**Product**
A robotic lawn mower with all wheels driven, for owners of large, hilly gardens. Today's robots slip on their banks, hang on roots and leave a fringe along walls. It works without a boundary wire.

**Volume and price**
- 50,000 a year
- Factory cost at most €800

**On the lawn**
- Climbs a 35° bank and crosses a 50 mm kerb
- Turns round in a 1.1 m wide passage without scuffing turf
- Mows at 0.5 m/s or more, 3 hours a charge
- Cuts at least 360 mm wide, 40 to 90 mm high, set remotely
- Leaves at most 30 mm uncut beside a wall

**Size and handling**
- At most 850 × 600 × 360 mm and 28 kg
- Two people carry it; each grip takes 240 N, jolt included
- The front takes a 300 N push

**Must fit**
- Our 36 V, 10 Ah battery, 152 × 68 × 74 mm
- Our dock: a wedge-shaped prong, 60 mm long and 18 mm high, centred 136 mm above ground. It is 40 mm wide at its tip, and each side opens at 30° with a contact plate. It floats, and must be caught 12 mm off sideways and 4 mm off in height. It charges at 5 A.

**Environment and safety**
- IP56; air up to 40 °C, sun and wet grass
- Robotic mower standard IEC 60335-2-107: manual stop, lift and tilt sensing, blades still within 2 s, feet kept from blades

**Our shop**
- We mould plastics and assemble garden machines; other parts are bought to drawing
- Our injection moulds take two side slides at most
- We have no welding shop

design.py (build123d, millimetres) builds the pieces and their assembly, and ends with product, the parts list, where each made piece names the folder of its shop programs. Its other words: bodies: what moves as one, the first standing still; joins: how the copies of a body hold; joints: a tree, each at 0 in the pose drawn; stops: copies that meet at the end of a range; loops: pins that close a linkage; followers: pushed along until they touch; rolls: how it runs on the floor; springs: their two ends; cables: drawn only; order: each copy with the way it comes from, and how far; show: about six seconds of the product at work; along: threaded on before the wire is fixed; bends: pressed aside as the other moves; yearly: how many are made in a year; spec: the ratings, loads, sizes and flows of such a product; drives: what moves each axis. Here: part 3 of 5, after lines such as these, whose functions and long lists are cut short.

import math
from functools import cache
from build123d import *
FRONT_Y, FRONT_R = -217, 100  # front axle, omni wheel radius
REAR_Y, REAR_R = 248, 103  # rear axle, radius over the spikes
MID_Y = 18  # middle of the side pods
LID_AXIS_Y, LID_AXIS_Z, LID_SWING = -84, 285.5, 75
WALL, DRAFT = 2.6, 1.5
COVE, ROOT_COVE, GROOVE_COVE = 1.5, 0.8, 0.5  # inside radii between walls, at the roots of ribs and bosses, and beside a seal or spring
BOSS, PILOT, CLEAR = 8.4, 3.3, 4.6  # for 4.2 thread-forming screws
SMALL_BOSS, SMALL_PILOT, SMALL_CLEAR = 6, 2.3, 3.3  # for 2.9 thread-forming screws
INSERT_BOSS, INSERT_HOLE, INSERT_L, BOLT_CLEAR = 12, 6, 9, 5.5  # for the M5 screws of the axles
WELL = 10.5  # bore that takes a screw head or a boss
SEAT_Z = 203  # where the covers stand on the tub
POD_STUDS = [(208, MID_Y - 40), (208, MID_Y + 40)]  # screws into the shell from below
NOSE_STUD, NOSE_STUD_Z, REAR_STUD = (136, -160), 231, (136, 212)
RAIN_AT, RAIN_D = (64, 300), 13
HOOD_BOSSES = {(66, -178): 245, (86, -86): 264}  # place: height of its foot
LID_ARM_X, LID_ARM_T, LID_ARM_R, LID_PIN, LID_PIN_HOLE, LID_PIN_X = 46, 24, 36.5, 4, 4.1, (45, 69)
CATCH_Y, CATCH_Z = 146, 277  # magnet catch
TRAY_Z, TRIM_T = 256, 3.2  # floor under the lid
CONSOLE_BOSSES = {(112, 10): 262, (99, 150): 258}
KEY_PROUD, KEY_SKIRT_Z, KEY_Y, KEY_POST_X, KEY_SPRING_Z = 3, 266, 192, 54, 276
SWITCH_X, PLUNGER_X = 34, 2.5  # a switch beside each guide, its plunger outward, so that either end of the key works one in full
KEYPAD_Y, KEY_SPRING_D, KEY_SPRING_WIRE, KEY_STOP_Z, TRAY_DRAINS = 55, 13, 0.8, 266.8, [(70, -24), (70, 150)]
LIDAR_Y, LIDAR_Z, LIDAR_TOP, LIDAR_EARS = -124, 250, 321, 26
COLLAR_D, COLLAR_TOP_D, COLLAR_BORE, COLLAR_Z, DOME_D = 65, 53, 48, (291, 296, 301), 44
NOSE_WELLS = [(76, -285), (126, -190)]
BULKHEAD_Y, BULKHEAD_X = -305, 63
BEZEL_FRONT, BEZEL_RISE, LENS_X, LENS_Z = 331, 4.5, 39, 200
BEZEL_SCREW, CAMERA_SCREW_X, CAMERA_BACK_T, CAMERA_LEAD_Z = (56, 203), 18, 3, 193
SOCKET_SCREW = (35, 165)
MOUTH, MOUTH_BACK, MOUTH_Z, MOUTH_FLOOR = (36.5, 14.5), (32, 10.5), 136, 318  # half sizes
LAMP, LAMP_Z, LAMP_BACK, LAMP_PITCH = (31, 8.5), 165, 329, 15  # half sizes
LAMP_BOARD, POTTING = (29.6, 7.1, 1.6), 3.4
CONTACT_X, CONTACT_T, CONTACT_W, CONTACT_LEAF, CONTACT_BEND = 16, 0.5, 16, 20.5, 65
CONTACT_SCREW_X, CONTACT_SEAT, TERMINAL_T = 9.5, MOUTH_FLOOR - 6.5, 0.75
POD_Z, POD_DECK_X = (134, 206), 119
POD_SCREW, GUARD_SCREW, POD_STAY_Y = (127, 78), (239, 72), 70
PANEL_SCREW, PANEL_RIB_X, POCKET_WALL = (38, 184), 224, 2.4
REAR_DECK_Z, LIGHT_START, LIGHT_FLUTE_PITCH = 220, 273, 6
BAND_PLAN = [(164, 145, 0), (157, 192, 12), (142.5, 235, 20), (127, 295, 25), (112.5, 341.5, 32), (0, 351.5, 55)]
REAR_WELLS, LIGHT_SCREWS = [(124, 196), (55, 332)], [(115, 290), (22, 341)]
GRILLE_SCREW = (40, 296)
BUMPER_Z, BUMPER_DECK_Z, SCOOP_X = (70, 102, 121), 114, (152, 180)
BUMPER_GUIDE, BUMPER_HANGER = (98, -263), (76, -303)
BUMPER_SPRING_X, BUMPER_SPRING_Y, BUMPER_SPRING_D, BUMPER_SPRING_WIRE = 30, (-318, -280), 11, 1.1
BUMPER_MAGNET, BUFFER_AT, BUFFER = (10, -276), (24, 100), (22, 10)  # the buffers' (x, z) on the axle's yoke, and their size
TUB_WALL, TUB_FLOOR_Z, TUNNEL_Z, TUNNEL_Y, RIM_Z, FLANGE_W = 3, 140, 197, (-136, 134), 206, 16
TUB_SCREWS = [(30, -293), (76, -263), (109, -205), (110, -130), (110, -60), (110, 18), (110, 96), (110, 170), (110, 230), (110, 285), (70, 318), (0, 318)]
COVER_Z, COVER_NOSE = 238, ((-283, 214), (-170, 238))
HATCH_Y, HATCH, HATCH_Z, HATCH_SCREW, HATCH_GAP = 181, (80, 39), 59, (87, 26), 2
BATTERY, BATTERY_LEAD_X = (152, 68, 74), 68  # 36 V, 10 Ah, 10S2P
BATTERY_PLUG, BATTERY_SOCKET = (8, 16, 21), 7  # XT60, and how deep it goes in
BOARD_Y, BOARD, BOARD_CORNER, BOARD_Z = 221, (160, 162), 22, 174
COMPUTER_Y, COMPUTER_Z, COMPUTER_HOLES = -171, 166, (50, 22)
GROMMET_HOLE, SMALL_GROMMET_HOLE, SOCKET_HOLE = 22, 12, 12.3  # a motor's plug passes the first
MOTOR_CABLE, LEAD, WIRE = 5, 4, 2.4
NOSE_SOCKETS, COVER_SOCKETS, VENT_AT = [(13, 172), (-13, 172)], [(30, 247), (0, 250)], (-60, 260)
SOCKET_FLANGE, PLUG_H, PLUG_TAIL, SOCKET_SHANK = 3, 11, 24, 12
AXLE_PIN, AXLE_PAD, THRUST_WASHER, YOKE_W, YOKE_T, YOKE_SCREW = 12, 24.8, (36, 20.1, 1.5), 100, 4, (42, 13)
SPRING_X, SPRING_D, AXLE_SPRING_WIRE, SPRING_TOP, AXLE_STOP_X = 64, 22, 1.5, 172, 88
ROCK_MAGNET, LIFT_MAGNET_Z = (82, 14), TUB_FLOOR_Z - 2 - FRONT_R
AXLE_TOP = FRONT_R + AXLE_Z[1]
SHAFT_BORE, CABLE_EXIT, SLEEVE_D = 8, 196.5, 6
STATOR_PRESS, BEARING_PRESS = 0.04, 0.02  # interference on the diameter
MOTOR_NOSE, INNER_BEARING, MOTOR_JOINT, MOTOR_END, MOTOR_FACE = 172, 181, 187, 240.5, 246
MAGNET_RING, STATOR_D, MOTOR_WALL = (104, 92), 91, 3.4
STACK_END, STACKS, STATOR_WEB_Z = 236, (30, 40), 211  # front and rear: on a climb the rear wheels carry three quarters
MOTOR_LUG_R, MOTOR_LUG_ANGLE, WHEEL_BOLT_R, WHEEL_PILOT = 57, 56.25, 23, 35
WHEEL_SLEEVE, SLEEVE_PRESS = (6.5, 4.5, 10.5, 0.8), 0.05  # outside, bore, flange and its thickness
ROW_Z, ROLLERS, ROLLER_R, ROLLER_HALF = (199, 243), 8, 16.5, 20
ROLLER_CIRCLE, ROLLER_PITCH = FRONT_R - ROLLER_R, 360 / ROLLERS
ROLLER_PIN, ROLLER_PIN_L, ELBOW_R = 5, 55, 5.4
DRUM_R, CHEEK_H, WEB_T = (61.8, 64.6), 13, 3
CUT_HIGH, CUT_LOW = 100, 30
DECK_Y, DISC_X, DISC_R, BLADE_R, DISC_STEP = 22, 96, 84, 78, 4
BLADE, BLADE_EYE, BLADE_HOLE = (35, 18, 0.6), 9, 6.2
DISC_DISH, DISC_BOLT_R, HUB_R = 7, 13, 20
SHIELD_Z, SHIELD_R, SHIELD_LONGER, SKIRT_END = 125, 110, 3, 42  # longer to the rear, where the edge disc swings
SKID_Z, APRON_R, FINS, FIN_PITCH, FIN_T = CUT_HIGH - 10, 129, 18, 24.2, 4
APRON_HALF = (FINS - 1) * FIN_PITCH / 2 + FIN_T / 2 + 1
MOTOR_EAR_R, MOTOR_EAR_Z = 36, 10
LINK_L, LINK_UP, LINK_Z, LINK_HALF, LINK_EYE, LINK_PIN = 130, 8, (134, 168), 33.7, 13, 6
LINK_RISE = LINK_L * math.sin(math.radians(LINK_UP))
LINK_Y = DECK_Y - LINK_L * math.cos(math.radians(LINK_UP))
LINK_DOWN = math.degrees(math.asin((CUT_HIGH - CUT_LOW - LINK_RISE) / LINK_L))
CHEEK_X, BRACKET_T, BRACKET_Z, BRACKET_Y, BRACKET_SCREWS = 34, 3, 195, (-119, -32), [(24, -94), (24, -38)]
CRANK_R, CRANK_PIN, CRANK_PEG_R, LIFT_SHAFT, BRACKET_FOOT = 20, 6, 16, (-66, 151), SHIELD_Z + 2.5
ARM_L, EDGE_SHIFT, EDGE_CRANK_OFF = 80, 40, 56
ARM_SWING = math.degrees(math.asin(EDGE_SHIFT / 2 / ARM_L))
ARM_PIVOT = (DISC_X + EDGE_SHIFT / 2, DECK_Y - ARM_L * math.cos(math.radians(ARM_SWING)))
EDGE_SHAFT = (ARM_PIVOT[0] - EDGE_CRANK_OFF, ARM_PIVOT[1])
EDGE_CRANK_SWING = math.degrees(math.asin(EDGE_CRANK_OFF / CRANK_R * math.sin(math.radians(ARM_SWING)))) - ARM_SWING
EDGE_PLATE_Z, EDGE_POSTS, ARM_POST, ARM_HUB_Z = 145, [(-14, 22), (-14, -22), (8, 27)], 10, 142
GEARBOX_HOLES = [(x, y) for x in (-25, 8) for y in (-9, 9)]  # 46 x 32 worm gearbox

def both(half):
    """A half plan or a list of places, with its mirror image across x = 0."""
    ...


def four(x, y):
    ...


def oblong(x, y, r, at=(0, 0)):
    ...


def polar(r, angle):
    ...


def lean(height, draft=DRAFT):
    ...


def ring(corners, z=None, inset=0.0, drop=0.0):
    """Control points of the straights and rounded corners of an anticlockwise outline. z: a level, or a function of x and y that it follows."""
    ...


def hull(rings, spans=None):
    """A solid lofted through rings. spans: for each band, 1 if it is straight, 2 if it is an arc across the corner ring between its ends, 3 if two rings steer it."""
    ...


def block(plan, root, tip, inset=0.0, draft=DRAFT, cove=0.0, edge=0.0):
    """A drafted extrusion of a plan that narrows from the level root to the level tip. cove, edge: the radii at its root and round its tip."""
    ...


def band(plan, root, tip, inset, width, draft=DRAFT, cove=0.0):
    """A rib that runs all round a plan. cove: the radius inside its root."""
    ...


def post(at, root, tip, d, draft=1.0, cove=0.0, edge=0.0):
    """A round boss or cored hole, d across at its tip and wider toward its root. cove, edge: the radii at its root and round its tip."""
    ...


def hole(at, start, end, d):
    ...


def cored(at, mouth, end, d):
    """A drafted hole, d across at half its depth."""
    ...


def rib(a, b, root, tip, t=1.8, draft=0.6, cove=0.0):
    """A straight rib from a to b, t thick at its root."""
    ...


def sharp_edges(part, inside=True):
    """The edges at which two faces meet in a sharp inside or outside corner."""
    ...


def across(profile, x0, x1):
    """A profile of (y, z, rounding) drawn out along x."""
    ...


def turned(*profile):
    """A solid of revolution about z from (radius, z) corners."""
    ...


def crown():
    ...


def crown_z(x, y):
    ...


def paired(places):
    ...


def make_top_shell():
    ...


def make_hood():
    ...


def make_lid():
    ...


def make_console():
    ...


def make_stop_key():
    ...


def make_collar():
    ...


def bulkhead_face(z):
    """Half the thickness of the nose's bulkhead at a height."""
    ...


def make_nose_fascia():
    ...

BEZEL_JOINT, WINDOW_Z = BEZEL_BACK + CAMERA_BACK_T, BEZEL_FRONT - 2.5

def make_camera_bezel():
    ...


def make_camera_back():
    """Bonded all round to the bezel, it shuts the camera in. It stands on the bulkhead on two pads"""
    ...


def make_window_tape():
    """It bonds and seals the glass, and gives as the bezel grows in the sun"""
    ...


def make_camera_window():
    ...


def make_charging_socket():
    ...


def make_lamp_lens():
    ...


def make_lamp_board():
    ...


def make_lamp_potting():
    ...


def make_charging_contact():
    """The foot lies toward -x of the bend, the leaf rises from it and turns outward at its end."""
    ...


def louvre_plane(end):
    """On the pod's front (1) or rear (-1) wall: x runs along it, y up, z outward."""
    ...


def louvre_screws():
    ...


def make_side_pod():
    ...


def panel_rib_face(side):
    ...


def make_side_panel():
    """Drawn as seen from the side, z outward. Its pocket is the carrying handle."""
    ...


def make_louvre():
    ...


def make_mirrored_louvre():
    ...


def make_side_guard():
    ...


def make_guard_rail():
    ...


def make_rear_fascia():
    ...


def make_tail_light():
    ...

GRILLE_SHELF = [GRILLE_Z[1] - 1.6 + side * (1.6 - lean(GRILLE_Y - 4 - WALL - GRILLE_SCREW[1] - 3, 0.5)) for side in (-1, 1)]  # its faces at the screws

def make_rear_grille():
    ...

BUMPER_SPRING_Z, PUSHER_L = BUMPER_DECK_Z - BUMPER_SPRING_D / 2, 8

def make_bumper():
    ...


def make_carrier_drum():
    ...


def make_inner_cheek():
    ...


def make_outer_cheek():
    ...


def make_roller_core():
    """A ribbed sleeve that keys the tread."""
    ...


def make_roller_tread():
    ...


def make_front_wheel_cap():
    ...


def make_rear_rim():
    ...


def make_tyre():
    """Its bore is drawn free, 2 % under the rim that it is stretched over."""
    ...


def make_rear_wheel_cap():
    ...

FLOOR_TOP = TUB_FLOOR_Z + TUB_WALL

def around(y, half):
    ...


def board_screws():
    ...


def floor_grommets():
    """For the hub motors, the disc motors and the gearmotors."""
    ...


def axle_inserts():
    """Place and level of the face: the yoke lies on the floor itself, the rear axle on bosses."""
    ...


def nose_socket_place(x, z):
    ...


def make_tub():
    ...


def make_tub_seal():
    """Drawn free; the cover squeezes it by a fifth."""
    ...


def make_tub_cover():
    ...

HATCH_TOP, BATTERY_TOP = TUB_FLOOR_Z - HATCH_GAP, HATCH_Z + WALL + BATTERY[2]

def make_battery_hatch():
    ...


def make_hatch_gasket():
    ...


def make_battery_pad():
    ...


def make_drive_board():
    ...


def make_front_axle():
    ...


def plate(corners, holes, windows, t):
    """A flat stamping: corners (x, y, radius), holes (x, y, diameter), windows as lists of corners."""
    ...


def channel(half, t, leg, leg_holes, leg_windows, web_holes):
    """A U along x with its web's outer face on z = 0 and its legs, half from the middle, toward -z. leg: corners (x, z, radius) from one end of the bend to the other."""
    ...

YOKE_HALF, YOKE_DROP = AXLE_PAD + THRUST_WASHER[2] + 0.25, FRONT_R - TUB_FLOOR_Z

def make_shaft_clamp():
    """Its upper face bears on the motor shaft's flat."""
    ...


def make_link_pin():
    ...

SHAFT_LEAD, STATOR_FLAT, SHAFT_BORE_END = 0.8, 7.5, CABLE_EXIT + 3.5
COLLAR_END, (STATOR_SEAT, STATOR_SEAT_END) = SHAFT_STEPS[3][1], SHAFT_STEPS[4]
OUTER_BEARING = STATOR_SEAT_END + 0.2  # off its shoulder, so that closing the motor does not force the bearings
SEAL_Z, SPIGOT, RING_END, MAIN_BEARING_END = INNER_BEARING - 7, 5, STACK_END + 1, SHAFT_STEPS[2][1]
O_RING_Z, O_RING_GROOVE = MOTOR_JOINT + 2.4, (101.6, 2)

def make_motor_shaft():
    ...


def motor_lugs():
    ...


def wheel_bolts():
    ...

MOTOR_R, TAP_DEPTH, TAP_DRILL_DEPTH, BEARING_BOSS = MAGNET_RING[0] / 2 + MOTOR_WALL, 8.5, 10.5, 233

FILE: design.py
def motor_shell_casting(stock=0.5):
    """With stock on the joint face and in both bores."""
    r, mouth, floor, back = MAGNET_RING[0] / 2, MOTOR_JOINT - stock, OUTER_BEARING + 8, MOTOR_END + 3
    with BuildPart() as shell:
        with BuildSketch(Plane.XZ):
            Polygon((r - 0.3, mouth), (MOTOR_R, mouth), (MOTOR_R - 0.9, back - 1.5), (MOTOR_R - 2.4, back), (WHEEL_PILOT / 2 + 0.3, back), (WHEEL_PILOT / 2 - 0.1, MOTOR_FACE + 2), (WHEEL_PILOT / 2 - 1, MOTOR_FACE + WEB_T),
                    (0, MOTOR_FACE + WEB_T), (0, MOTOR_FACE - 1), (10.8, MOTOR_FACE - 1), (11, floor - stock), (13.3, floor - stock), (13.7, BEARING_BOSS), (18.6, BEARING_BOSS), (19, MOTOR_END),
                    (r - 2.3, MOTOR_END), (r - 2, RING_END - stock), (r - 1.1, RING_END - stock), align=None)
        revolve(axis=Axis.Z)
        add([post(at, mouth, MOTOR_JOINT + 14, 7.6, 1.2) for at in motor_lugs()] + [post(at, root, tip, d, 2) for at in wheel_bolts() for root, tip, d in ((back, MOTOR_FACE, 9), (MOTOR_END, BEARING_BOSS + 0.3, 7.6))])
        add([rib(polar(WHEEL_PILOT / 2 - 1, 45 + 90 * k), polar(r - 3, 45 + 90 * k), back, MOTOR_FACE, 3, 2) for k in range(4)])
        add([rib(polar(17, 90 * k), at, MOTOR_END, BEARING_BOSS + 0.6, 6.6, 2) for k, at in enumerate(wheel_bolts())])  # they tie the bolts' bosses to the bearing's
    return shell.part


def shell_bores():
    """(radius, z) of what the lathe cuts: the seat of the magnet ring, and that of the 6001 bearing."""
    r, seat = MAGNET_RING[0] / 2 + 0.02, (28 - BEARING_PRESS) / 2
    return [(r + 0.6, MOTOR_JOINT), (r, MOTOR_JOINT + 1.2), (r, RING_END)], [(seat + 0.5, BEARING_BOSS), (seat, BEARING_BOSS + 0.5), (seat, OUTER_BEARING + 8)]


def tapped_hole(at, z, way):
    """M4, with the tap drill's point beyond the thread."""
    return Plane((*at, z), z_dir=(0, 0, way)) * turned((0, 0), (2, 0), (2, TAP_DEPTH), (1.65, TAP_DEPTH), (1.65, TAP_DRILL_DEPTH), (0, TAP_DRILL_DEPTH + 1))


def make_motor_shell():
    with BuildPart() as shell:
        add(motor_shell_casting())
        split(bisect_by=Plane.XY.offset(MOTOR_JOINT))
        add([turned((inside, bore[0][1]), *bore, (inside, bore[-1][1])) for bore, inside in zip(shell_bores(), (STATOR_D / 2, 0))], mode=Mode.SUBTRACT)
        add([tapped_hole(at, MOTOR_JOINT, 1) for at in motor_lugs()] + [tapped_hole(at, MOTOR_FACE, -1) for at in wheel_bolts()], mode=Mode.SUBTRACT)
    return shell.part


COVER_BACK = MOTOR_JOINT - 3.5


def motor_cover_casting(stock=0.5):
    r, face, top = MAGNET_RING[0] / 2, MOTOR_JOINT + stock, MOTOR_JOINT + SPIGOT
    with BuildPart() as cover:
        with BuildSketch(Plane.XZ):
            Polygon((9, MOTOR_NOSE), (17.8, MOTOR_NOSE), (18, MOTOR_NOSE + 5), (20.8, MOTOR_NOSE + 5.5), (21.2, COVER_BACK), (MOTOR_R - 0.2, COVER_BACK), (MOTOR_R, face), (r + 0.5, face), (r + 0.3, top), (r - 3.3, top),
                    (r - 3.6, MOTOR_JOINT), (21.2, MOTOR_JOINT), (21, MAIN_BEARING_END), (17.2, MAIN_BEARING_END), (16.8, INNER_BEARING + stock), (14.7, INNER_BEARING + stock), (14.3, SEAL_Z + stock), (9.2, SEAL_Z + stock), align=None)
        revolve(axis=Axis.Z)
        add([post(at, face, COVER_BACK, 8, 2) for at in motor_lugs()])
    return cover.part


def cover_cuts():
    """(radius, z) of what the lathe cuts: the spigot, and the seats of the 6003 bearing and the seal."""
    r, top, seat = MAGNET_RING[0] / 2 - 0.02, MOTOR_JOINT + SPIGOT, (35 - BEARING_PRESS) / 2
    return [(r - 0.6, top), (r, top - 0.6), (r, MOTOR_JOINT)], [(seat + 0.5, MAIN_BEARING_END), (seat, MAIN_BEARING_END - 0.5), (seat, INNER_BEARING), (15.4, INNER_BEARING), (15, INNER_BEARING - 0.7), (15, SEAL_Z)]


def make_motor_cover():
    (spigot, seats), (d, w) = cover_cuts(), O_RING_GROOVE
    with BuildPart() as cover:
        add(motor_cover_casting())
        add([turned(*spigot, (70, MOTOR_JOINT), (70, spigot[0][1])), turned((0, seats[0][1]), *seats, (0, SEAL_Z))], mode=Mode.SUBTRACT)
        add(turned((d / 2, O_RING_Z - w / 2), (60, O_RING_Z - w / 2), (60, O_RING_Z + w / 2), (d / 2, O_RING_Z + w / 2)), mode=Mode.SUBTRACT)
        add([hole(at, COVER_BACK, MOTOR_JOINT, 4.5) for at in motor_lugs()], mode=Mode.SUBTRACT)
    return cover.part


HALL_R, HALL_SENSOR_R = 33, 45.2  # the sensors stand beside the coils, at the ends of the magnets
HALL_BOARD = [*[polar(47.8, 13 * k - 90) for k in range(-2, 3)], (17.5, -22.5), (-17.5, -22.5)]
HALL_PEGS, HALL_PEG, COIL_END = both([(14.3, -26.2)]), 2.6, 3.5  # pegs of the stator's insulator, which time the board


def make_hall_board():
    with BuildPart() as board:
        with BuildSketch():
            Polygon(*[(x, y + HALL_R) for x, y in HALL_BOARD], align=None)
            with Locations(*[(x, y + HALL_R) for x, y in HALL_PEGS]):
                Circle(HALL_PEG / 2 + 0.05, mode=Mode.SUBTRACT)
        extrude(amount=1)
    return board.part


# ---- Cutting deck ----
LUG_X, LUG_T = CHEEK_X + 1.6, 3.8
BLADE_BEVEL = 20


def motor_ears(x=0, y=0):
    return [(x + a, y + b) for a, b in (polar(MOTOR_EAR_R, 60 + 120 * k) for k in range(3))]


def edge_posts():
    return [(EDGE_SHAFT[0] + x, EDGE_SHAFT[1] + y) for x, y in EDGE_POSTS]


def shield_plan(inset):
    """Round the fixed disc and both ends of the edge disc's travel."""
    r = SHIELD_R - inset
    with BuildSketch() as plan:
        with Locations((EDGE_SHIFT / 2, DECK_Y + SHIELD_LONGER / 2)):
            RectangleRounded(2 * (DISC_X + r) + EDGE_SHIFT, 2 * r + SHIELD_LONGER, r)
    return plan.sketch


def shield_wall(root, tip, inset, draft):
    """A drafted wall round the shield's edge."""
    face = lambda inset: Pos(0, 0, root) * shield_plan(inset).face()
    with BuildPart() as room:
        extrude(face(WALL), tip - root, taper=-draft)
        fillet(room.edges().filter_by_position(Axis.Z, root - 0.1, root + 0.1), COVE)
    with BuildPart() as wall:
        extrude(face(inset), tip - root, taper=draft)
        add(room.part, mode=Mode.SUBTRACT)
    return wall.part


def skid_fin(x):
    """It stands just ahead of the blades. Its raked front lifts the deck over a bump."""
    aside = max(abs(x - EDGE_SHIFT / 2) - FIN_T / 2 - DISC_X - EDGE_SHIFT / 2, 0)
    back = DECK_Y - math.sqrt((SHIELD_R - 2) ** 2 - aside ** 2)
    section = lambda z, half, rear, length: ring(oblong(half, length / 2, 0, (x, rear - length / 2)), z)
    return hull([section(SKID_Z, FIN_T / 2 - 0.4, back - 0.4, 5), section(SHIELD_Z - WALL, FIN_T / 2, back, 19)])


def shield_blank():
    """Skirt and fins reach below the blades and go up and down with them: the comb lets grass in and keeps feet out."""
    top, low, middle, pins = SHIELD_Z, SHIELD_Z - WALL, EDGE_SHIFT / 2, LINK_Z[1] + LINK_RISE
    bosses = {**dict.fromkeys(motor_ears(-DISC_X, DECK_Y), top + MOTOR_EAR_Z), **dict.fromkeys(edge_posts(), EDGE_PLATE_Z)}
    with BuildPart() as shield:
        with BuildSketch(Plane.XY.offset(low)):
            with Locations((middle, DECK_Y)):
                SlotCenterToCenter(2 * DISC_X + EDGE_SHIFT, 2 * APRON_R)
                Rectangle(2 * APRON_HALF, APRON_R + 1, align=(Align.CENTER, Align.MAX), mode=Mode.INTERSECT)
            add(shield_plan(0))
        extrude(amount=WALL, taper=DRAFT)
        add(shield_wall(low, SKID_Z, 0, 0.6) & block(oblong(260, 100, 0, (0, DECK_Y - SKIRT_END + 100)), low + 1, SKID_Z - 1))
        add([skid_fin(middle + (k - (FINS - 1) / 2) * FIN_PITCH) for k in range(FINS)])
        rim = (shield_wall(top, top + 7, 0.3, 1) & block(oblong(205, 150, 0, (-8, DECK_Y)), top - 1, top + 8)) - block(oblong(48, 20, 0, (0, DECK_Y - SHIELD_R)), top + 8, top - 1)  # stiffens the plate
        add(rim)
        add([rib((-x, DECK_Y + y), (x, DECK_Y + y), top, top + 7, 2) for x, y in ((190, 56), (150, 84))] + [rib((-182, DECK_Y - 56), (-42, DECK_Y - 56), top, top + 7, 2)])
        for side in (1, -1):
            x, flush = side * LUG_X, side * (LUG_X - LUG_T / 2 + 1.3)
            add(rib((x, DECK_Y - 11), (x, DECK_Y + 11), top, pins + 8, LUG_T, 0.5))
            add(rib((flush, DECK_Y), (flush, DECK_Y + 90), top, pins, 2.6, 0.5) & across([(DECK_Y, top, 0), (DECK_Y + 84, top, 0), (DECK_Y + 84, top + 7, 0), (DECK_Y + 80, top + 7, 0), (DECK_Y + 9, pins - 8, 0), (DECK_Y, pins - 8, 0)], -50, 50))
            gusset = Plane.XZ * block([(x, top, 0), (x + side * 15, top, 0), (x + side * 4, pins - 12, 0), (x, pins - 12, 0)][::side], -60, 60, draft=0)
            add([rib((x, y), (x + side * 16, y), top, pins, 2.6, 0.5) & gusset for y in (DECK_Y - 9.7, DECK_Y + 9.7)])
        add([post(at, top, z, BOSS) for at, z in bosses.items()] + [post(ARM_PIVOT, top, ARM_HUB_Z + 0.3, ARM_POST - 0.3, 0.5)])
        fillet([edge for edge in sharp_edges(shield.part) if not any(rim.is_inside(edge @ t) for t in (0.3, 0.7)) and abs(edge.center().Y - DECK_Y + SKIRT_END) > 1], ROOT_COVE)
        add([cored(at, z, low, PILOT) for at, z in {**bosses, ARM_PIVOT: ARM_HUB_Z + 0.3}.items()], mode=Mode.SUBTRACT)
        add([hole(at, low, top, WELL) for at in both(BRACKET_SCREWS) + POD_STUDS], mode=Mode.SUBTRACT)  # for the driver
        with BuildSketch(Plane.XY.offset(top)):
            with Locations((-DISC_X, DECK_Y)):
                Circle(HUB_R + 2.5)
            with Locations((ARM_PIVOT[0], (DECK_Y + ARM_PIVOT[1] + ARM_L) / 2)):
                SlotCenterToCenter(EDGE_SHIFT, 2 * HUB_R + 8)
        extrude(amount=-WALL, mode=Mode.SUBTRACT)
    return shield.part


def make_deck_shield():
    with BuildPart() as shield:
        add(shield_blank())
        add([Plane.YZ * hole((DECK_Y, z + LINK_RISE), -40, 40, LINK_PIN + 0.2) for z in LINK_Z], mode=Mode.SUBTRACT)
    return shield.part


LINK_BEAM_X, LINK_BAYS, LINK_WEB = 17.5, 4, 3


def link_blank():
    """From its pivot along y. Crossed ribs keep it from twisting, which holds the deck level"""
    h, bay = LINK_EYE / 2, LINK_L / LINK_BAYS
    with BuildPart() as link:
        add([Plane.YZ * hole((y, 0), -LINK_HALF, LINK_HALF, LINK_EYE) for y in (0, LINK_L)])
        for tip in (h - 0.5, 0.5 - h):
            add([rib((x, 0), (x, LINK_L), 0, tip, 4, 1) for x in (LINK_BEAM_X, -LINK_BEAM_X)])
            add([rib((x, k * bay), (-x, (k + 1) * bay), 0, tip, LINK_WEB, 1) for k in range(LINK_BAYS) for x in (LINK_BEAM_X, -LINK_BEAM_X)])
        with Locations((0, LINK_L / 2)):
            Box(2 * LINK_BEAM_X, LINK_L, LINK_WEB)
    return link.part


def make_lift_link():
    with BuildPart() as link:
        add(link_blank())
        add([Plane.YZ * hole((y, 0), -40, 40, LINK_PIN + 0.2) for y in (0, LINK_L)], mode=Mode.SUBTRACT)
    return link.part


def lift_crank_angle(link_angle):
    """At which the crank's pin carries the upper link."""
    a = math.radians(link_angle)
    off = (LIFT_SHAFT[1] - LINK_Z[1]) * math.cos(a) - (LIFT_SHAFT[0] - LINK_Y) * math.sin(a)
    return link_angle + math.degrees(math.asin((0.5 - LINK_EYE / 2 - CRANK_PIN / 2 - off) / CRANK_R))


def peg_slot(start, end, centre=(0, 0)):
    """The corners of the curved slot whose ends stop a crank's peg at two angles."""
    inner, outer, half, quarter = CRANK_PEG_R - 3.6, CRANK_PEG_R + 3.6, CRANK_PIN / 2, (end - start) / 4
    at = lambda r, angle, past=0: tuple(Vector(centre) + Vector(r, past).rotate(Axis.Z, angle))[:2]
    side = lambda r, a, b, way: [(*at(r, a, -way * half), 2.5), *[(*at(r / math.cos(math.radians(quarter)), angle), r - 1.5) for angle in (a + way * quarter, b - way * quarter)], (*at(r, b, way * half), 2.5)]
    return side(outer, start, end, 1) + side(inner, end, start, -1)


BRACKET = (CHEEK_X, BRACKET_T, [(y, BRACKET_FOOT - BRACKET_Z, 6) for y in BRACKET_Y],
           [*[(LINK_Y, z - BRACKET_Z, LINK_PIN + 0.15) for z in LINK_Z], (LIFT_SHAFT[0], LIFT_SHAFT[1] - BRACKET_Z, 11), *[(LIFT_SHAFT[0] - x, LIFT_SHAFT[1] - BRACKET_Z + y, 3.4) for x, y in GEARBOX_HOLES]],
           [peg_slot(lift_crank_angle(-LINK_DOWN), lift_crank_angle(LINK_UP), (LIFT_SHAFT[0], LIFT_SHAFT[1] - BRACKET_Z))], [(y, x, CLEAR) for x, y in both(BRACKET_SCREWS)])
EDGE_PLATE = ([(-21, -29, 5), (-4, -29, 5), (4, -17, 5), (32, -17, 5), (32, 16, 5), (15, 34, 5), (-21, 30, 5)],
              [(0, 0, 11), *[(-x, y, 3.4) for x, y in GEARBOX_HOLES], *[(*at, CLEAR) for at in EDGE_POSTS]], [peg_slot(-EDGE_CRANK_SWING, EDGE_CRANK_SWING)], BRACKET_T)


def make_lift_bracket():
    return channel(*BRACKET)


def make_edge_motor_plate():
    return plate(*EDGE_PLATE)


CRANK_Z, CRANK_SCREW_Z = (6, 14, 21), 10  # from the gearbox's face: hub, arm, pin


def flatted_bore(mouth, end, d, flat, draft):
    """With its flat toward +x; d and flat hold at the end."""
    return post((0, 0), mouth, end, d, draft) & block(oblong(d, d, 0, (flat - d, 0)), mouth, end, -lean(end - mouth, draft), draft)


def crank_casting():
    foot, face, tip = CRANK_Z
    with BuildPart() as crank:
        with BuildSketch(Plane.XY.offset(face)):
            with Locations((CRANK_R / 2, 0)):
                SlotCenterToCenter(CRANK_R, 10)
        extrude(amount=-3, taper=2)
        add([post((0, 0), face, foot, 13), cored((CRANK_R, 0), face, tip, CRANK_PIN), post((CRANK_PEG_R, 0), face - 3, 0.6, CRANK_PIN - 0.06, 0.55)])
        add(flatted_bore(foot, face, 6.02, 2.51, 0.55).rotate(Axis.Z, 180), mode=Mode.SUBTRACT)  # for a 6 mm shaft with a flat
    return crank.part


def make_crank():
    with BuildPart() as crank:
        add(crank_casting())
        add(Plane.YZ * hole((0, CRANK_SCREW_Z), 0, -8, 3), mode=Mode.SUBTRACT)
    return crank.part


def make_swing_arm():
    """About its pivot: the motor lies along y, the slotted tail along -x."""
    low, top = SHIELD_Z + 0.25, SHIELD_Z + DISC_STEP
    slot = (EDGE_CRANK_OFF - CRANK_R + 3, 0)
    with BuildPart() as arm:
        add([post((0, ARM_L), low, top, 2 * MOTOR_EAR_R + 10), post((0, 0), low, ARM_HUB_Z, ARM_POST + 6.5), rib((0, 0), (0, ARM_L), low, top, 22, 1), rib((0, 0), (-slot[0], 0), low, top, 11, 1)])
        add(block(oblong(10, 6.2, 6, (-slot[0], 0)), low, top + 4))
        add([rib((x * 0.6, 0), (x, ARM_L - 31), top, top + 9, 2.4) for x in (9, -9)] + [rib((-6, 0), (9 - slot[0], 0), top, top + 3.5, 2.4)])
        add([post(at, top, top + MOTOR_EAR_Z, BOSS) for at in motor_ears(0, ARM_L)])
        add([cored(at, top + MOTOR_EAR_Z, low, PILOT) for at in motor_ears(0, ARM_L)] + [post((0, ARM_L), top, low, 2 * HUB_R + 5), post((0, 0), low, ARM_HUB_Z, ARM_POST + 0.1, 0.5)], mode=Mode.SUBTRACT)
        with BuildSketch(Plane.XY.offset(low)):
            with Locations((-slot[0], 0)):
                SlotCenterToCenter(7.5, CRANK_PIN + 0.25)
        extrude(amount=10, mode=Mode.SUBTRACT)
    return arm.part


DISC_LOW, DISC_T, HUB_H, HUB_PILOT = 1, 3, 13, 15  # z from the cutting plane
DISC_SEAT = DISC_LOW + DISC_DISH + DISC_T
HUB_BORE = (8.04, 3.02)  # for an 8 mm shaft with a flat


def disc_bolts():
    return [polar(DISC_BOLT_R, 60 + 120 * k) for k in range(3)]


def disc_hub_casting():
    foot, top = DISC_SEAT - DISC_T, DISC_SEAT - DISC_T + HUB_H
    with BuildPart() as hub:
        with BuildSketch(Plane.XZ):  # its rim turns close under the shield, against wound grass
            Polygon((0, foot), (HUB_PILOT / 2 - 0.5, foot), (HUB_PILOT / 2, DISC_SEAT), (HUB_R, DISC_SEAT), (HUB_R - 0.3, top), (17.7, top), (17.2, DISC_SEAT + 3), (7.4, DISC_SEAT + 3), (7, top), (0, top), align=None)
        revolve(axis=Axis.Z)
        add([post(at, DISC_SEAT + 3, top - 2, 11.8, 3) for at in disc_bolts()])
        add(flatted_bore(top, foot, HUB_BORE[0] - 0.8, HUB_BORE[1] - 0.4, 1), mode=Mode.SUBTRACT)
    return hub.part


def make_disc_hub():
    with BuildPart() as hub:
        add(disc_hub_casting())
        add(flatted_bore(0, DISC_SEAT + HUB_H, *HUB_BORE, 0), mode=Mode.SUBTRACT)
        add([hole(at, DISC_SEAT, DISC_SEAT + HUB_H, 4) for at in disc_bolts()], mode=Mode.SUBTRACT)
    return hub.part


def make_disc():
    low, high = DISC_LOW, DISC_LOW + DISC_DISH
    eyes = [polar(BLADE_R, 120 * k) for k in range(3)]
    with BuildPart() as disc:
        with BuildSketch(Plane.XZ):
            Polygon((HUB_PILOT / 2 + 0.1, high), (24, high), (48, low), (DISC_R, low), (DISC_R - 0.2, low + 7), (DISC_R - 2.2, low + 7), (DISC_R - 2.4, low + DISC_T), (48.4, low + DISC_T), (24.4, DISC_SEAT), (HUB_PILOT / 2 + 0.2, DISC_SEAT), align=None)
        revolve(axis=Axis.Z)
        add([post(at, low + DISC_T, low + 9.5, 9.6) for at in eyes] + [rib(polar(40, 120 * k), polar(BLADE_R - 4, 120 * k), low + DISC_T - 0.5, low + 7, 2) for k in range(3)])
        add([hole(at, low, low + 7.5, 5) for at in eyes] + [hole(at, high, DISC_SEAT, 4.5) for at in disc_bolts()], mode=Mode.SUBTRACT)
    return disc.part


def blade_outline():
    length, width, _ = BLADE
    return oblong(length / 2, width / 2, 0, (length / 2 - BLADE_EYE, 0))


def make_blade():
    """The common 35 x 18 razor blade of robot mowers."""
    length, width, t = BLADE
    bevel = t / math.tan(math.radians(BLADE_BEVEL))
    with BuildPart() as blade:
        with BuildSketch(Plane.YZ.offset(-BLADE_EYE)):
            Polygon((-width / 2, 0), (width / 2, 0), (width / 2 - bevel, t), (bevel - width / 2, t), align=None)
        extrude(amount=length)
        add(hole((0, 0), 0, t, BLADE_HOLE), mode=Mode.SUBTRACT)
    return blade.part


# ---- Bought parts ----
def screw(d, length, head, height, point=0.0):
    """The head bears on z = 0. point: length of a thread-forming screw's tip."""
    tip = [(0.1 * d, -length), (d / 2, point - length)] if point else [(0.38 * d, -length), (d / 2, 0.12 * d - length)]
    with BuildPart() as part:
        with BuildSketch(Plane.XZ):
            Polygon((0, -length), *tip, (d / 2, 0), (head / 2, 0), (head / 2, 0.55 * height), (0.34 * head, height), (0, height), align=None)
        revolve(axis=Axis.Z)
        with BuildSketch(Plane.XY.offset(height)):
            RegularPolygon(0.36 * d, 6)
        extrude(amount=-0.55 * height, mode=Mode.SUBTRACT)
    return part.part


def tapping(d, length):
    return screw(d, length, 1.9 * d, 0.83 * d, 0.8 * d)


def tube(outer, bore, height, z=0.0):
    with BuildPart() as part:
        with BuildSketch(Plane.XY.offset(z)):
            Circle(outer / 2)
            if bore:
                Circle(bore / 2, mode=Mode.SUBTRACT)
        extrude(amount=height)
    return part.part


def slab(x, y, z, r=1.5):
    with BuildPart() as part:
        with BuildSketch():
            RectangleRounded(x, y, r)
        extrude(amount=z)
    return part.part


def e_clip(groove, outside, t):
    with BuildPart() as clip:
        add(tube(outside, groove, t))
        with Locations((0.4 * outside, 0, 0)):
            Box(0.8 * outside, 0.83 * groove, 4 * t, mode=Mode.SUBTRACT)
    return clip.part


def grommet(hole_d, cable_d):
    """For a 3 mm wall, drawn as it closes on its cable."""
    r, bore = hole_d / 2, cable_d / 2
    return turned((bore, -5), (r, -5), (r + 1.2, -3), (r, -3), (r, 0), (r + 1.2, 0), (r, 2), (bore, 2))


def make_panel_socket():
    """Its flange lies on z = 0."""
    return turned((0, -SOCKET_SHANK), (6, -SOCKET_SHANK), (6, 0), (8.5, 0), (8.5, SOCKET_FLANGE), (4.5, SOCKET_FLANGE), (4.5, SOCKET_FLANGE + 7), (0, SOCKET_FLANGE + 7))


def make_socket_nut():
    with BuildPart() as nut:
        with BuildSketch():
            RegularPolygon(9, 6, major_radius=False)
            Circle(6, mode=Mode.SUBTRACT)
        extrude(amount=6)
    return nut.part


def make_angled_plug():
    """Its boot is 2 % under the socket's nose; the cable leaves along x."""
    with BuildPart() as plug:
        add([tube(14, 0, PLUG_H, SOCKET_FLANGE), Plane.YZ * hole((0, SOCKET_FLANGE + PLUG_H / 2), 0, PLUG_TAIL, 9)])
        add(tube(8.8, 0, 7, SOCKET_FLANGE), mode=Mode.SUBTRACT)
    return plug.part


def make_ring_terminal():
    with BuildPart() as terminal:
        with BuildSketch():
            Circle(2.85)
            Rectangle(6, 2.8, align=(Align.MIN, Align.CENTER))
            Circle(1.6, mode=Mode.SUBTRACT)
        extrude(amount=TERMINAL_T)
        add(Plane.YZ * hole((0, 2.15), 5, 15, 4.3))
    return terminal.part


def make_wheel_sleeve():
    outside, bore, flange, t = WHEEL_SLEEVE
    return turned((bore / 2, 0), (outside / 2, 0), (outside / 2, WEB_T), (flange / 2, WEB_T), (flange / 2, WEB_T + t), (bore / 2, WEB_T + t))


def make_buffer():
    d, height = BUFFER
    return turned((0, -height), (0.42 * d, -height), (d / 2, 0), (0, 0))


def make_bush():
    return turned((6.02, 1), (6.02, -6), (6.6, -6), (7, -5.2), (7, 0), (10, 0), (10, 1))


def make_shaft_seal():
    return turned((14.6, 0), (15, 0.7), (15, 6.3), (14.6, 7), (13.5, 7), (13.5, 2), (10.1, 2), (10.5, 6), (9.6, 6.6), (8, 5), (9.4, 2), (9.5, 0))


def make_o_ring():
    with BuildPart() as seal:
        Torus(O_RING_GROOVE[0] / 2 + 0.75, 0.75)
    return seal.part


def make_blade_screw():
    with BuildPart() as part:
        add([screw(4, 7, 11, 2.2), tube(6, 0, DISC_LOW, -DISC_LOW)])
    return part.part


def make_stator_core(stack):
    """24 teeth on a spider that is keyed to the shaft's flat."""
    with BuildPart() as core:
        with BuildSketch(Plane.XY.offset(STACK_END - stack)):
            Circle(STATOR_D / 2)
            Circle(STATOR_D / 2 - 2, mode=Mode.SUBTRACT)
            with PolarLocations(STATOR_D / 2 - 1, 24, 7.5):
                Rectangle(4, 2, mode=Mode.SUBTRACT)
            with PolarLocations(38, 24):
                Rectangle(12, 4.4)
            Circle(33)
            Circle(28, mode=Mode.SUBTRACT)
        extrude(amount=stack)
        add([tube(57, 0, 4, STATOR_WEB_Z), tube(26, 0, 20, COLLAR_END)])
        add([hole(at, STACK_END - stack, STACK_END - stack - length, d) for at in HALL_PEGS for d, length in ((3.8, COIL_END), (HALL_PEG, COIL_END + 1.5))])
        with BuildSketch(Plane.XY.offset(COLLAR_END + 1)):
            Circle((STATOR_SEAT - STATOR_PRESS) / 2)
            with Locations((0, -STATOR_FLAT)):
                Rectangle(20, 4, align=(Align.CENTER, Align.MAX), mode=Mode.SUBTRACT)
        extrude(amount=20, mode=Mode.SUBTRACT)
        add(tube(STATOR_SEAT, 0, 1, COLLAR_END), mode=Mode.SUBTRACT)
    return core.part


def make_stator_winding(stack):
    low, high = STACK_END - stack - COIL_END, STACK_END + COIL_END
    with BuildPart() as winding:
        with BuildSketch(Plane.YZ.offset(33.2)):
            with Locations((0, (low + high) / 2)):
                Rectangle(8.4, high - low)
                Rectangle(4.4, stack, mode=Mode.SUBTRACT)
        coil = extrude(amount=9.6, mode=Mode.PRIVATE)
        with PolarLocations(0, 24):
            add(coil)
        add(tube(69, 64, 2, low + 0.8))  # the links between the coils
    return winding.part


def make_magnet_ring(stack):
    """28 magnets bonded in a steel ring."""
    outer, bore = MAGNET_RING
    with BuildPart() as rotor:
        with BuildSketch(Plane.XY.offset(RING_END)):
            Circle(outer / 2)
            Circle(bore / 2, mode=Mode.SUBTRACT)
            with PolarLocations(bore / 2, 28):
                Rectangle(5.6, 1.2, mode=Mode.SUBTRACT)
        extrude(amount=-stack - 2)
    return rotor.part


def make_blade_motor():
    """Its face lies on z = 0."""
    with BuildPart() as case:
        add(turned((6.05, 0), (29, 0), (29, 49), (26, 52), (0, 52), (0, 44), (6.05, 44)))
        with BuildSketch(Plane.XY.offset(MOTOR_EAR_Z)):
            with PolarLocations(MOTOR_EAR_R - 5, 3, 60):
                SlotCenterToCenter(10, 11)
            with Locations(*motor_ears()):
                Circle(CLEAR / 2, mode=Mode.SUBTRACT)
        extrude(amount=4)
    return case.part


def make_blade_motor_shaft():
    """z from the cutting plane. The hub is drawn up against its shoulder."""
    foot = DISC_SEAT - DISC_T
    with BuildPart() as shaft:
        add([tube(8, 0, HUB_H - 0.5, foot + 0.5), tube(12, 0, 47, foot + HUB_H)])
        with Locations((3, 0, foot)):
            Box(3, 10, HUB_H, align=(Align.MIN, Align.CENTER, Align.MIN), mode=Mode.SUBTRACT)
        add(hole((0, 0), foot, foot + 12, 4), mode=Mode.SUBTRACT)
    return shaft.part


def make_gearmotor():
    """46 x 32 worm gearbox: its face lies on z = 0, the motor at -x."""
    with BuildPart() as case:
        add([Pos(-8.5, 0, -25) * slab(46, 32, 25, 3), tube(10, 0, 0.8), Plane.YZ * hole((0, -12.5), -31.5, -62.5, 24.4), Plane.YZ * hole((0, -12.5), -62.5, -65, 10)])
        add([hole((0, 0), 1, -25, 6.1)] + [hole(at, 0, -5, 3) for at in GEARBOX_HOLES], mode=Mode.SUBTRACT)
    return case.part


def make_gearmotor_shaft():
    with BuildPart() as shaft:
        add(tube(6, 0, 39, -25))
        with Locations((-2.5, 0, 3)):
            Box(3, 8, 11, align=(Align.MAX, Align.CENTER, Align.MIN), mode=Mode.SUBTRACT)
    return shaft.part


def make_battery():
    with BuildPart() as pack:
        add(slab(*BATTERY, 6))
        chamfer(pack.faces().sort_by(Axis.Z)[0].edges(), 2)
        add(Pos(BATTERY_LEAD_X, 0, BATTERY[2] - BATTERY_SOCKET) * slab(BATTERY_PLUG[0] - 0.05, BATTERY_PLUG[1] - 0.05, BATTERY_SOCKET), mode=Mode.SUBTRACT)
    return pack.part


def make_computer():
    """The module's carrier under its finned heat spreader."""
    with BuildPart() as unit:
        add([slab(2 * COMPUTER_HOLES[0] + 10, 2 * COMPUTER_HOLES[1] + 10, 2), slab(84, 46, 9)])
        with Locations((0, 0, 15)), GridLocations(8, 0, 11, 1):
            Box(2, 42, 12)
        add([hole(at, 0, 2, SMALL_CLEAR) for at in four(*COMPUTER_HOLES)], mode=Mode.SUBTRACT)
    return unit.part


def make_lidar():
    with BuildPart() as body:
        add([slab(2 * LIDAR_EARS + 9, 2 * LIDAR_EARS + 9, 3, 4), tube(60, 0, COLLAR_Z[0] - LIDAR_Z), tube(COLLAR_BORE - 0.1, 0, COLLAR_Z[2] - LIDAR_Z)])
        add([hole(at, 0, 3, SMALL_CLEAR) for at in four(LIDAR_EARS, LIDAR_EARS)], mode=Mode.SUBTRACT)
    return body.part


def make_lidar_dome():
    height = LIDAR_TOP - COLLAR_Z[2]
    with BuildPart() as dome:
        with BuildSketch(Plane.XZ):
            with BuildLine():
                RadiusArc((DOME_D / 2, 0), (7, height), -DOME_D / 2 - 1)
                Polyline((7, height), (0, height), (0, 0), (DOME_D / 2, 0))
            make_face()
        revolve(axis=Axis.Z)
    return dome.part

def make_camera():
    with BuildPart() as camera:
        add(Pos(0, LENS_Z, 313) * slab(96, 22, 4))
        for x in (LENS_X, -LENS_X):
            add(Pos(x, LENS_Z) * turned((0, 317), (6.6, 317), (6.6, 326), (6, 326.8), (4.2, 326.8), (3.8, 326), (2.2, 326.6), (0, 326.9)))
        add([hole((x, LENS_Z), 313, 317, SMALL_CLEAR) for x in (CAMERA_SCREW_X, -CAMERA_SCREW_X)], mode=Mode.SUBTRACT)
    return camera.part


def make_keypad():
    with BuildPart() as keypad:
        add([slab(130, 120, 3, 8), Pos(0, 28) * slab(76, 44, 5, 3), Pos(0, -22) * tube(28, 0, 10)])
        with Locations(*four(44, 11)):
            add(Pos(0, -26) * slab(22, 14, 4.5, 5))
    return keypad.part


def make_stop_switch():
    with BuildPart() as case:
        add([slab(19.8, 6.4, 10.2, 0.4), *[Pos(x, 0, -6.4) * slab(0.5, 3.2, 6.4, 0.1) for x in (-8, 0.8, 8)]])
        add(hole((-PLUNGER_X, 0), 10.2, 7.5, 2.1), mode=Mode.SUBTRACT)
    return case.part


def make_led_strip():
    with BuildPart() as strip:
        add(band(both(BAND_PLAN), REAR_DECK_Z + 2, REAR_DECK_Z + 7, 4, 2, 0) & block(oblong(200, 100, 0, (0, LIGHT_START + 106)), REAR_DECK_Z, 240))
    return strip.part


def make_rain_sensor():
    with BuildPart() as sensor:
        add([tube(RAIN_D, 0, 1.2), tube(RAIN_D - 3.6, 0, 9, -9), *[Pos(x, 0) * tube(2.4, 0, 2.6) for x in (3, -3)]])
    return sensor.part


def make_axle_spring():
    return tube(SPRING_D, SPRING_D - 2 * AXLE_SPRING_WIRE, SPRING_TOP - AXLE_TOP)


def make_bumper_spring():
    return tube(BUMPER_SPRING_D, BUMPER_SPRING_D - 2 * BUMPER_SPRING_WIRE, BUMPER_SPRING_Y[1] - BUMPER_SPRING_Y[0])


def make_key_spring():
    return tube(KEY_SPRING_D, KEY_SPRING_D - 2 * KEY_SPRING_WIRE, KEY_SPRING_Z - TRAY_Z)


# ---- Where things stand ----
SIDES = (1, -1)  # the robot's left, then its right
UP, DOWN, AHEAD, ASTERN = (0, 0, 1), (0, 0, -1), (0, -1, 0), (0, 1, 0)
FLIP, FACING = Rot(180, 0, 0), Plane.XZ.location
HUBS = [(side, y, z) for y, z in ((FRONT_Y, FRONT_R), (REAR_Y, REAR_R)) for side in SIDES]
WHEELS = [Plane((0, y, z), (0, side, 0), (side, 0, 0)).location for side, y, z in HUBS]
FRONT, BACK = WHEELS[:2], WHEELS[2:]
AXLES = [Pos(0, FRONT_Y, FRONT_R), Pos(0, REAR_Y, REAR_R)]
AXLE_PADS = [AXLES[0] * Plane((0, side * AXLE_PAD, 0), z_dir=(0, side, 0)).location for side in SIDES]
PODS = [Pos(0, MID_Y) * Rot(0, 0, turn) for turn in (0, 180)]
ROLLER_PLACES = [wheel * Rot(0, 0, ROLLER_PITCH * (k + phase)) * Pos(ROLLER_CIRCLE, 0, z) * Rot(90, 0, 0) for wheel in FRONT for z, phase in zip(ROW_Z, (0.5, 0)) for k in range(ROLLERS)]
AXLE_PIN_PLACE = Plane((0, FRONT_Y - YOKE_HALF - YOKE_T, FRONT_R), UP, AHEAD).location
CONTACT_PLACES = [FACING * Pos(0, MOUTH_Z, CONTACT_SEAT - CONTACT_T) * Rot(0, 0, turn) for turn in (0, 180)]
TERMINALS = [place * Pos(CONTACT_SCREW_X, 0) * FLIP for place in CONTACT_PLACES]
HALL_SENSORS = [*both([(BUMPER_MAGNET[0], BUMPER_MAGNET[1] + 4)]), (ROCK_MAGNET[0], FRONT_Y + ROCK_MAGNET[1] + 1.5), (0, FRONT_Y)]
SOCKETS = [place * Rot(0, 0, turn) for place, turn in zip([*[nose_socket_place(*at) for at in NOSE_SOCKETS], *[Pos(*at, COVER_Z) for at in COVER_SOCKETS]], (0, 180, 0, 90))]  # nose, camera, top, tail
ANTENNAS, PATCH_ANTENNA, ROOF_Z = both([(60, 125)]), (0, 125), COVER_Z - TUB_WALL
HALL_BOARD_Z = [STACK_END - stack - COIL_END - 1 for stack in STACKS for _ in SIDES]
RAIN_PLACE = Plane((*RAIN_AT, crown_z(*RAIN_AT)), z_dir=-crown().normal_at((*RAIN_AT, crown_z(*RAIN_AT)))).location

LINK_PIVOTS = [(y, z + rise) for y, rise in ((LINK_Y, 0), (DECK_Y, LINK_RISE)) for z in LINK_Z]
LINK_PIN_PLACES = [Plane((CHEEK_X + BRACKET_T + 0.4, y, z), DOWN, (1, 0, 0)).location for y, z in LINK_PIVOTS]
LIFT_SWING = lift_crank_angle(LINK_UP) - lift_crank_angle(-LINK_DOWN)
GEARMOTORS = [Plane((-CHEEK_X - BRACKET_T, *LIFT_SHAFT), AHEAD, (1, 0, 0)).location, Pos(*EDGE_SHAFT, EDGE_PLATE_Z + BRACKET_T) * Rot(0, 180, 0)]
CRANKS = [place * Rot(0, 0, 180 + angle) for place, angle in zip(GEARMOTORS, (lift_crank_angle(LINK_UP), EDGE_CRANK_SWING))]
ARM = Pos(*ARM_PIVOT) * Rot(0, 0, ARM_SWING)
BLADE_MOTORS = [Pos(-DISC_X, DECK_Y, SHIELD_Z), ARM * Pos(0, ARM_L, SHIELD_Z + DISC_STEP)]
DISCS = [Pos(-DISC_X, DECK_Y, CUT_HIGH), Pos(DISC_X, DECK_Y, CUT_HIGH + DISC_STEP)]
BLADES = [disc * Rot(0, 0, 120 * k) * Pos(BLADE_R, 0) for disc in DISCS for k in range(3)]


def downward(places, z):
    """Screws that go in from above, their heads bearing at z."""
    return [Pos(*at, z) for at in places]


def upward(places, z):
    return [Pos(*at, z) * FLIP for at in places]


def into_bosses(bosses):
    return [place for at, z in bosses.items() for place in upward([at], z - WALL)]


def bulkhead_screws(at):
    return [FACING * place for place in upward(both([at]), -BULKHEAD_Y - bulkhead_face(at[1]))]


if __name__ == "__main__":
    screw_13, screw_16, tie_screw = tapping(4.2, 13), tapping(4.2, 16), tapping(4.2, 70)
    small_9, small_13, small_16 = tapping(2.9, 9.5), tapping(2.9, 13), tapping(2.9, 16)
    m3, m4, m5, axle_screw = screw(3, 6, 5.6, 2.4), screw(4, 10, 7.6, 2.2), screw(5, 20, 8.5, 5), screw(5, 12, 9.5, 2.75)
    wide_washer, washer, spring_washer, thrust_washer = tube(20, 4.3, 1.2), tube(12, 4.3, 1), tube(7, 3.2, 0.5), tube(*THRUST_WASHER)
    axle_insert, contact_insert = tube(INSERT_HOLE, 5, INSERT_L, -INSERT_L), tube(4, 3, 4, -4)
    magnet, insert, set_screw, link_clip = tube(8, 0, 3), tube(5, 4, 6, -6), tube(3, 0, 4, -4), e_clip(5, 11, 0.7)
    lid_pin, roller_pin, lead_sleeve = tube(LID_PIN, 0, LID_PIN_X[1] - LID_PIN_X[0]), tube(ROLLER_PIN, 0, ROLLER_PIN_L), tube(SLEEVE_D - 0.1, 4.6, 7)
    main_inner, main_outer, end_inner, end_outer = tube(22.8, 17, 10), tube(35, 23.4, 10), tube(17.1, 12, 8), tube(28, 17.7, 8)
    pod, panel, louvre, mirrored_louvre, guard, rail = make_side_pod(), make_side_panel(), make_louvre(), make_mirrored_louvre(), make_side_guard(), make_guard_rail()
    drum, inner_cheek, outer_cheek, core, tread = make_carrier_drum(), make_inner_cheek(), make_outer_cheek(), make_roller_core(), make_roller_tread()
    front_cap, rim, tyre, rear_cap = make_front_wheel_cap(), make_rear_rim(), make_tyre(), make_rear_wheel_cap()
    shaft, motor_shell, motor_cover, hall_board, clamp = make_motor_shaft(), make_motor_shell(), make_motor_cover(), make_hall_board(), make_shaft_clamp()
    (stator, rear_stator), (winding, rear_winding) = [make_stator_core(stack) for stack in STACKS], [make_stator_winding(stack) for stack in STACKS]
    (magnet_ring, rear_magnet_ring), shaft_seal, o_ring, wheel_sleeve = [make_magnet_ring(stack) for stack in STACKS], make_shaft_seal(), make_o_ring(), make_wheel_sleeve()
    link, link_pin, crank, gearmotor, gearmotor_shaft = make_lift_link(), make_link_pin(), make_crank(), make_gearmotor(), make_gearmotor_shaft()
    blade_motor, blade_shaft, disc_hub, disc, blade, blade_screw = make_blade_motor(), make_blade_motor_shaft(), make_disc_hub(), make_disc(), make_blade(), make_blade_screw()
    axle_spring, bumper_spring, key_spring, bush = make_axle_spring(), make_bumper_spring(), make_key_spring(), make_bush()
    buffer, panel_socket, socket_nut, angled_plug, terminal = make_buffer(), make_panel_socket(), make_socket_nut(), make_angled_plug(), make_ring_terminal()
    motor_grommet, lead_grommet, shaft_bung = grommet(GROMMET_HOLE, MOTOR_CABLE), grommet(GROMMET_HOLE, LEAD), tube(SHAFT_BORE, MOTOR_CABLE, 10)
    contact, stop_switch, plunger, hall_sensor, antenna = make_charging_contact(), make_stop_switch(), tube(2, 0, 3.2, 8.6), slab(12, 8, 4, 1), slab(20, 70, 1)
    key_posts, switches = both([(KEY_POST_X, KEY_Y)]), [Pos(side * SWITCH_X, KEY_Y, TRAY_Z) * Rot(0, 0, 90 + 90 * side) for side in SIDES]
    assembly = Compound(children=[
        Location() * make_tub(),  # Tub-1
        Location() * make_tub_seal(),  # Tub seal-1
        Location() * make_tub_cover(),  # Tub cover-1
        *[p * screw_16 for p in downward(both(TUB_SCREWS), RIM_Z + TUB_WALL)],  # Cover screw
        *[p * motor_grommet for p in [Pos(*at, z) for at, z in floor_grommets()[:6]]],  # Motor grommet
        *[p * lead_grommet for p in [*[Pos(*at, z) for at, z in floor_grommets()[6:]], Pos(0, LIDAR_Y, COVER_Z)]],  # Lead grommet
        *[p * panel_socket for p in SOCKETS],  # Panel socket
        *[p * Pos(0, 0, -TUB_WALL - 6) * socket_nut for p in SOCKETS],  # Socket nut
        *[p * angled_plug for p in SOCKETS],  # Angled plug
        Pos(*VENT_AT, COVER_Z) * tube(20, 0, 0.5),  # Vent-1
        Pos(0, BOARD_Y, BOARD_Z) * make_drive_board(),  # Drive board-1
        Pos(0, COMPUTER_Y, COMPUTER_Z) * make_computer(),  # Computer-1
        *[p * small_9 for p in downward(board_screws(), BOARD_Z + 1.6) + downward(around(COMPUTER_Y, COMPUTER_HOLES), COMPUTER_Z + 2)],  # Board screw
        *[p * hall_sensor for p in downward(HALL_SENSORS, FLOOR_TOP)],  # Hall sensor
        *[p * antenna for p in upward(ANTENNAS, ROOF_Z)],  # Radio antenna
        Pos(*PATCH_ANTENNA, ROOF_Z - 6) * slab(25, 25, 6),  # Satellite antenna-1
        Pos(0, LIDAR_Y, LIDAR_Z) * make_lidar(),  # LiDAR-1
        Pos(0, LIDAR_Y, COLLAR_Z[2]) * make_lidar_dome(),  # LiDAR dome-1
        Pos(0, LIDAR_Y) * make_collar(),  # Collar-1
        *[p * small_9 for p in downward(around(LIDAR_Y, (LIDAR_EARS, LIDAR_EARS)), LIDAR_Z + 3)],  # LiDAR screw
        Pos(0, HATCH_Y) * make_battery_hatch(),  # Battery hatch-1
        Pos(0, HATCH_Y, HATCH_TOP) * make_hatch_gasket(),  # Hatch gasket-1
        Pos(0, HATCH_Y, HATCH_Z + WALL) * make_battery(),  # Battery-1
        Pos(BATTERY_LEAD_X, HATCH_Y, BATTERY_TOP - BATTERY_SOCKET) * slab(*BATTERY_PLUG),  # Battery plug-1
        Pos(0, HATCH_Y, BATTERY_TOP) * make_battery_pad(),  # Battery pad-1
        *[p * screw_16 for p in upward(around(HATCH_Y, HATCH_SCREW), HATCH_TOP - 3)],  # Hatch screw

        Location() * make_top_shell(),  # Top shell-1
        *[p * screw_16 for p in upward(both(POD_STUDS), POD_Z[1] - 3) + into_bosses(paired({NOSE_STUD: NOSE_STUD_Z, REAR_STUD: REAR_DECK_Z}))],  # Shell screw
        Location() * make_hood(),  # Hood-1
        *[p * screw_16 for p in into_bosses(paired(HOOD_BOSSES))],  # Hood screw
        Location() * make_console(),  # Console-1
        *[p * screw_13 for p in into_bosses(paired(CONSOLE_BOSSES))],  # Console screw
        Pos(0, KEYPAD_Y, TRAY_Z) * make_keypad(),  # Keypad-1
        Location() * make_lid(),  # Lid-1
        *[Plane((side * LID_PIN_X[0], LID_AXIS_Y, LID_AXIS_Z), z_dir=(side, 0, 0)).location * lid_pin for side in SIDES],  # Lid pin
        *[Pos(0, CATCH_Y, z) * magnet for z in (CATCH_Z, CATCH_Z - 3)],  # Catch magnet
        Location() * make_stop_key(),  # Stop key-1
        *[p * key_spring for p in downward(key_posts, TRAY_Z)],  # Key spring
        *[p * washer for p in upward(key_posts, TRAY_Z - WALL)],  # Key washer
        *[p * screw_13 for p in upward(key_posts, TRAY_Z - WALL - 1)],  # Key screw
        *[p * stop_switch for p in switches],  # Stop switch
        *[p * Pos(-PLUNGER_X, 0) * plunger for p in switches],  # Switch plunger
        RAIN_PLACE * make_rain_sensor(),  # Rain sensor-1

        Location() * make_nose_fascia(),  # Nose fascia-1
        *[p * screw_16 for p in downward(both(NOSE_WELLS), SEAT_Z + WALL)],  # Nose screw
        FACING * make_camera_bezel(),  # Camera bezel-1
        FACING * Pos(0, 0, WINDOW_Z) * make_window_tape(),  # Window tape-1
        FACING * make_camera_window(),  # Camera window-1
        FACING * make_camera(),  # Stereo camera-1
        *[FACING * p * small_13 for p in upward(both([(CAMERA_SCREW_X, LENS_Z)]), 313)],  # Camera screw
        FACING * make_camera_back(),  # Camera back-1
        FACING * Pos(0, CAMERA_LEAD_Z, BEZEL_JOINT) * grommet(SMALL_GROMMET_HOLE, LEAD),  # Camera grommet-1
        FACING * make_charging_socket(),  # Charging socket-1
        *[p * Pos(0, 0, -CONTACT_T) * contact_insert for p in TERMINALS],  # Contact insert
        *[p * Pos(CONTACT_X, 0) * contact for p in CONTACT_PLACES],  # Charging contact
        *[p * terminal for p in TERMINALS],  # Ring terminal
        *[p * Pos(0, 0, TERMINAL_T) * spring_washer for p in TERMINALS],  # Contact washer
        *[p * Pos(0, 0, TERMINAL_T + 0.5) * m3 for p in TERMINALS],  # Contact screw
        FACING * make_lamp_lens(),  # Lamp lens-1
        FACING * Pos(0, LAMP_Z, LAMP_BACK - LAMP_BOARD[2]) * make_lamp_board(),  # Lamp board-1
        FACING * make_lamp_potting(),  # Lamp potting-1
        *[p * small_16 for p in bulkhead_screws(BEZEL_SCREW) + bulkhead_screws(SOCKET_SCREW)],  # Bulkhead screw
        Location() * make_bumper(),  # Bumper-1
        *[Plane((side * BUMPER_SPRING_X, BUMPER_SPRING_Y[0], BUMPER_SPRING_Z), z_dir=ASTERN).location * bumper_spring for side in SIDES],  # Bumper spring
        *[p * magnet for p in downward(both([BUMPER_MAGNET]), TUB_FLOOR_Z - 5)],  # Bumper magnet
        *[p * wide_washer for p in upward(both([BUMPER_GUIDE, BUMPER_HANGER]), BUMPER_DECK_Z - WALL - 0.2)],  # Bumper washer
        *[p * screw_16 for p in upward(both([BUMPER_GUIDE, BUMPER_HANGER]), BUMPER_DECK_Z - WALL - 1.4)],  # Bumper screw

        *[p * pod for p in PODS],  # Side pod
        *[p * q * screw_16 for p in PODS for q in downward([(POD_SCREW[0], side * POD_SCREW[1]) for side in SIDES], POD_Z[1])],  # Pod screw
        *[p * Plane.YZ.location * panel for p in PODS],  # Side panel
        *[p * Plane.YZ.location * q * screw_16 for p in PODS for q in upward(both([PANEL_SCREW]), panel_rib_face(-1))],  # Panel screw
        *[p * louvre_plane(1).location * louvre for p in PODS],  # Louvre
        *[p * louvre_plane(-1).location * mirrored_louvre for p in PODS],  # Mirrored louvre
        *[p * q * screw_13 for p in PODS for q in downward(louvre_screws(), POD_Z[1] + 2.75)],  # Louvre screw
        *[p * guard for p in PODS],  # Side guard
        *[p * rail for p in PODS],  # Guard rail
        *[p * q * screw_16 for p in PODS for q in upward([(GUARD_SCREW[0], side * GUARD_SCREW[1]) for side in SIDES], POD_Z[0] - 2 * WALL)],  # Guard screw
        Location() * make_rear_fascia(),  # Rear fascia-1
        *[p * screw_16 for p in downward(both(REAR_WELLS), SEAT_Z + WALL)],  # Rear screw
        Location() * make_tail_light(),  # Tail light-1
        Location() * make_led_strip(),  # LED strip-1
        *[p * small_9 for p in downward(both(LIGHT_SCREWS), REAR_DECK_Z + 2)],  # Light screw
        Rot(0, 0, 180) * FACING * make_rear_grille(),  # Rear grille-1
        *[p * screw_16 for p in upward(both([GRILLE_SCREW]), GRILLE_SHELF[0])],  # Grille screw

        AXLES[0] * make_front_axle(),  # Front axle-1
        *[Pos(*at, z) * FLIP * axle_insert for at, z in axle_inserts()],  # Axle insert
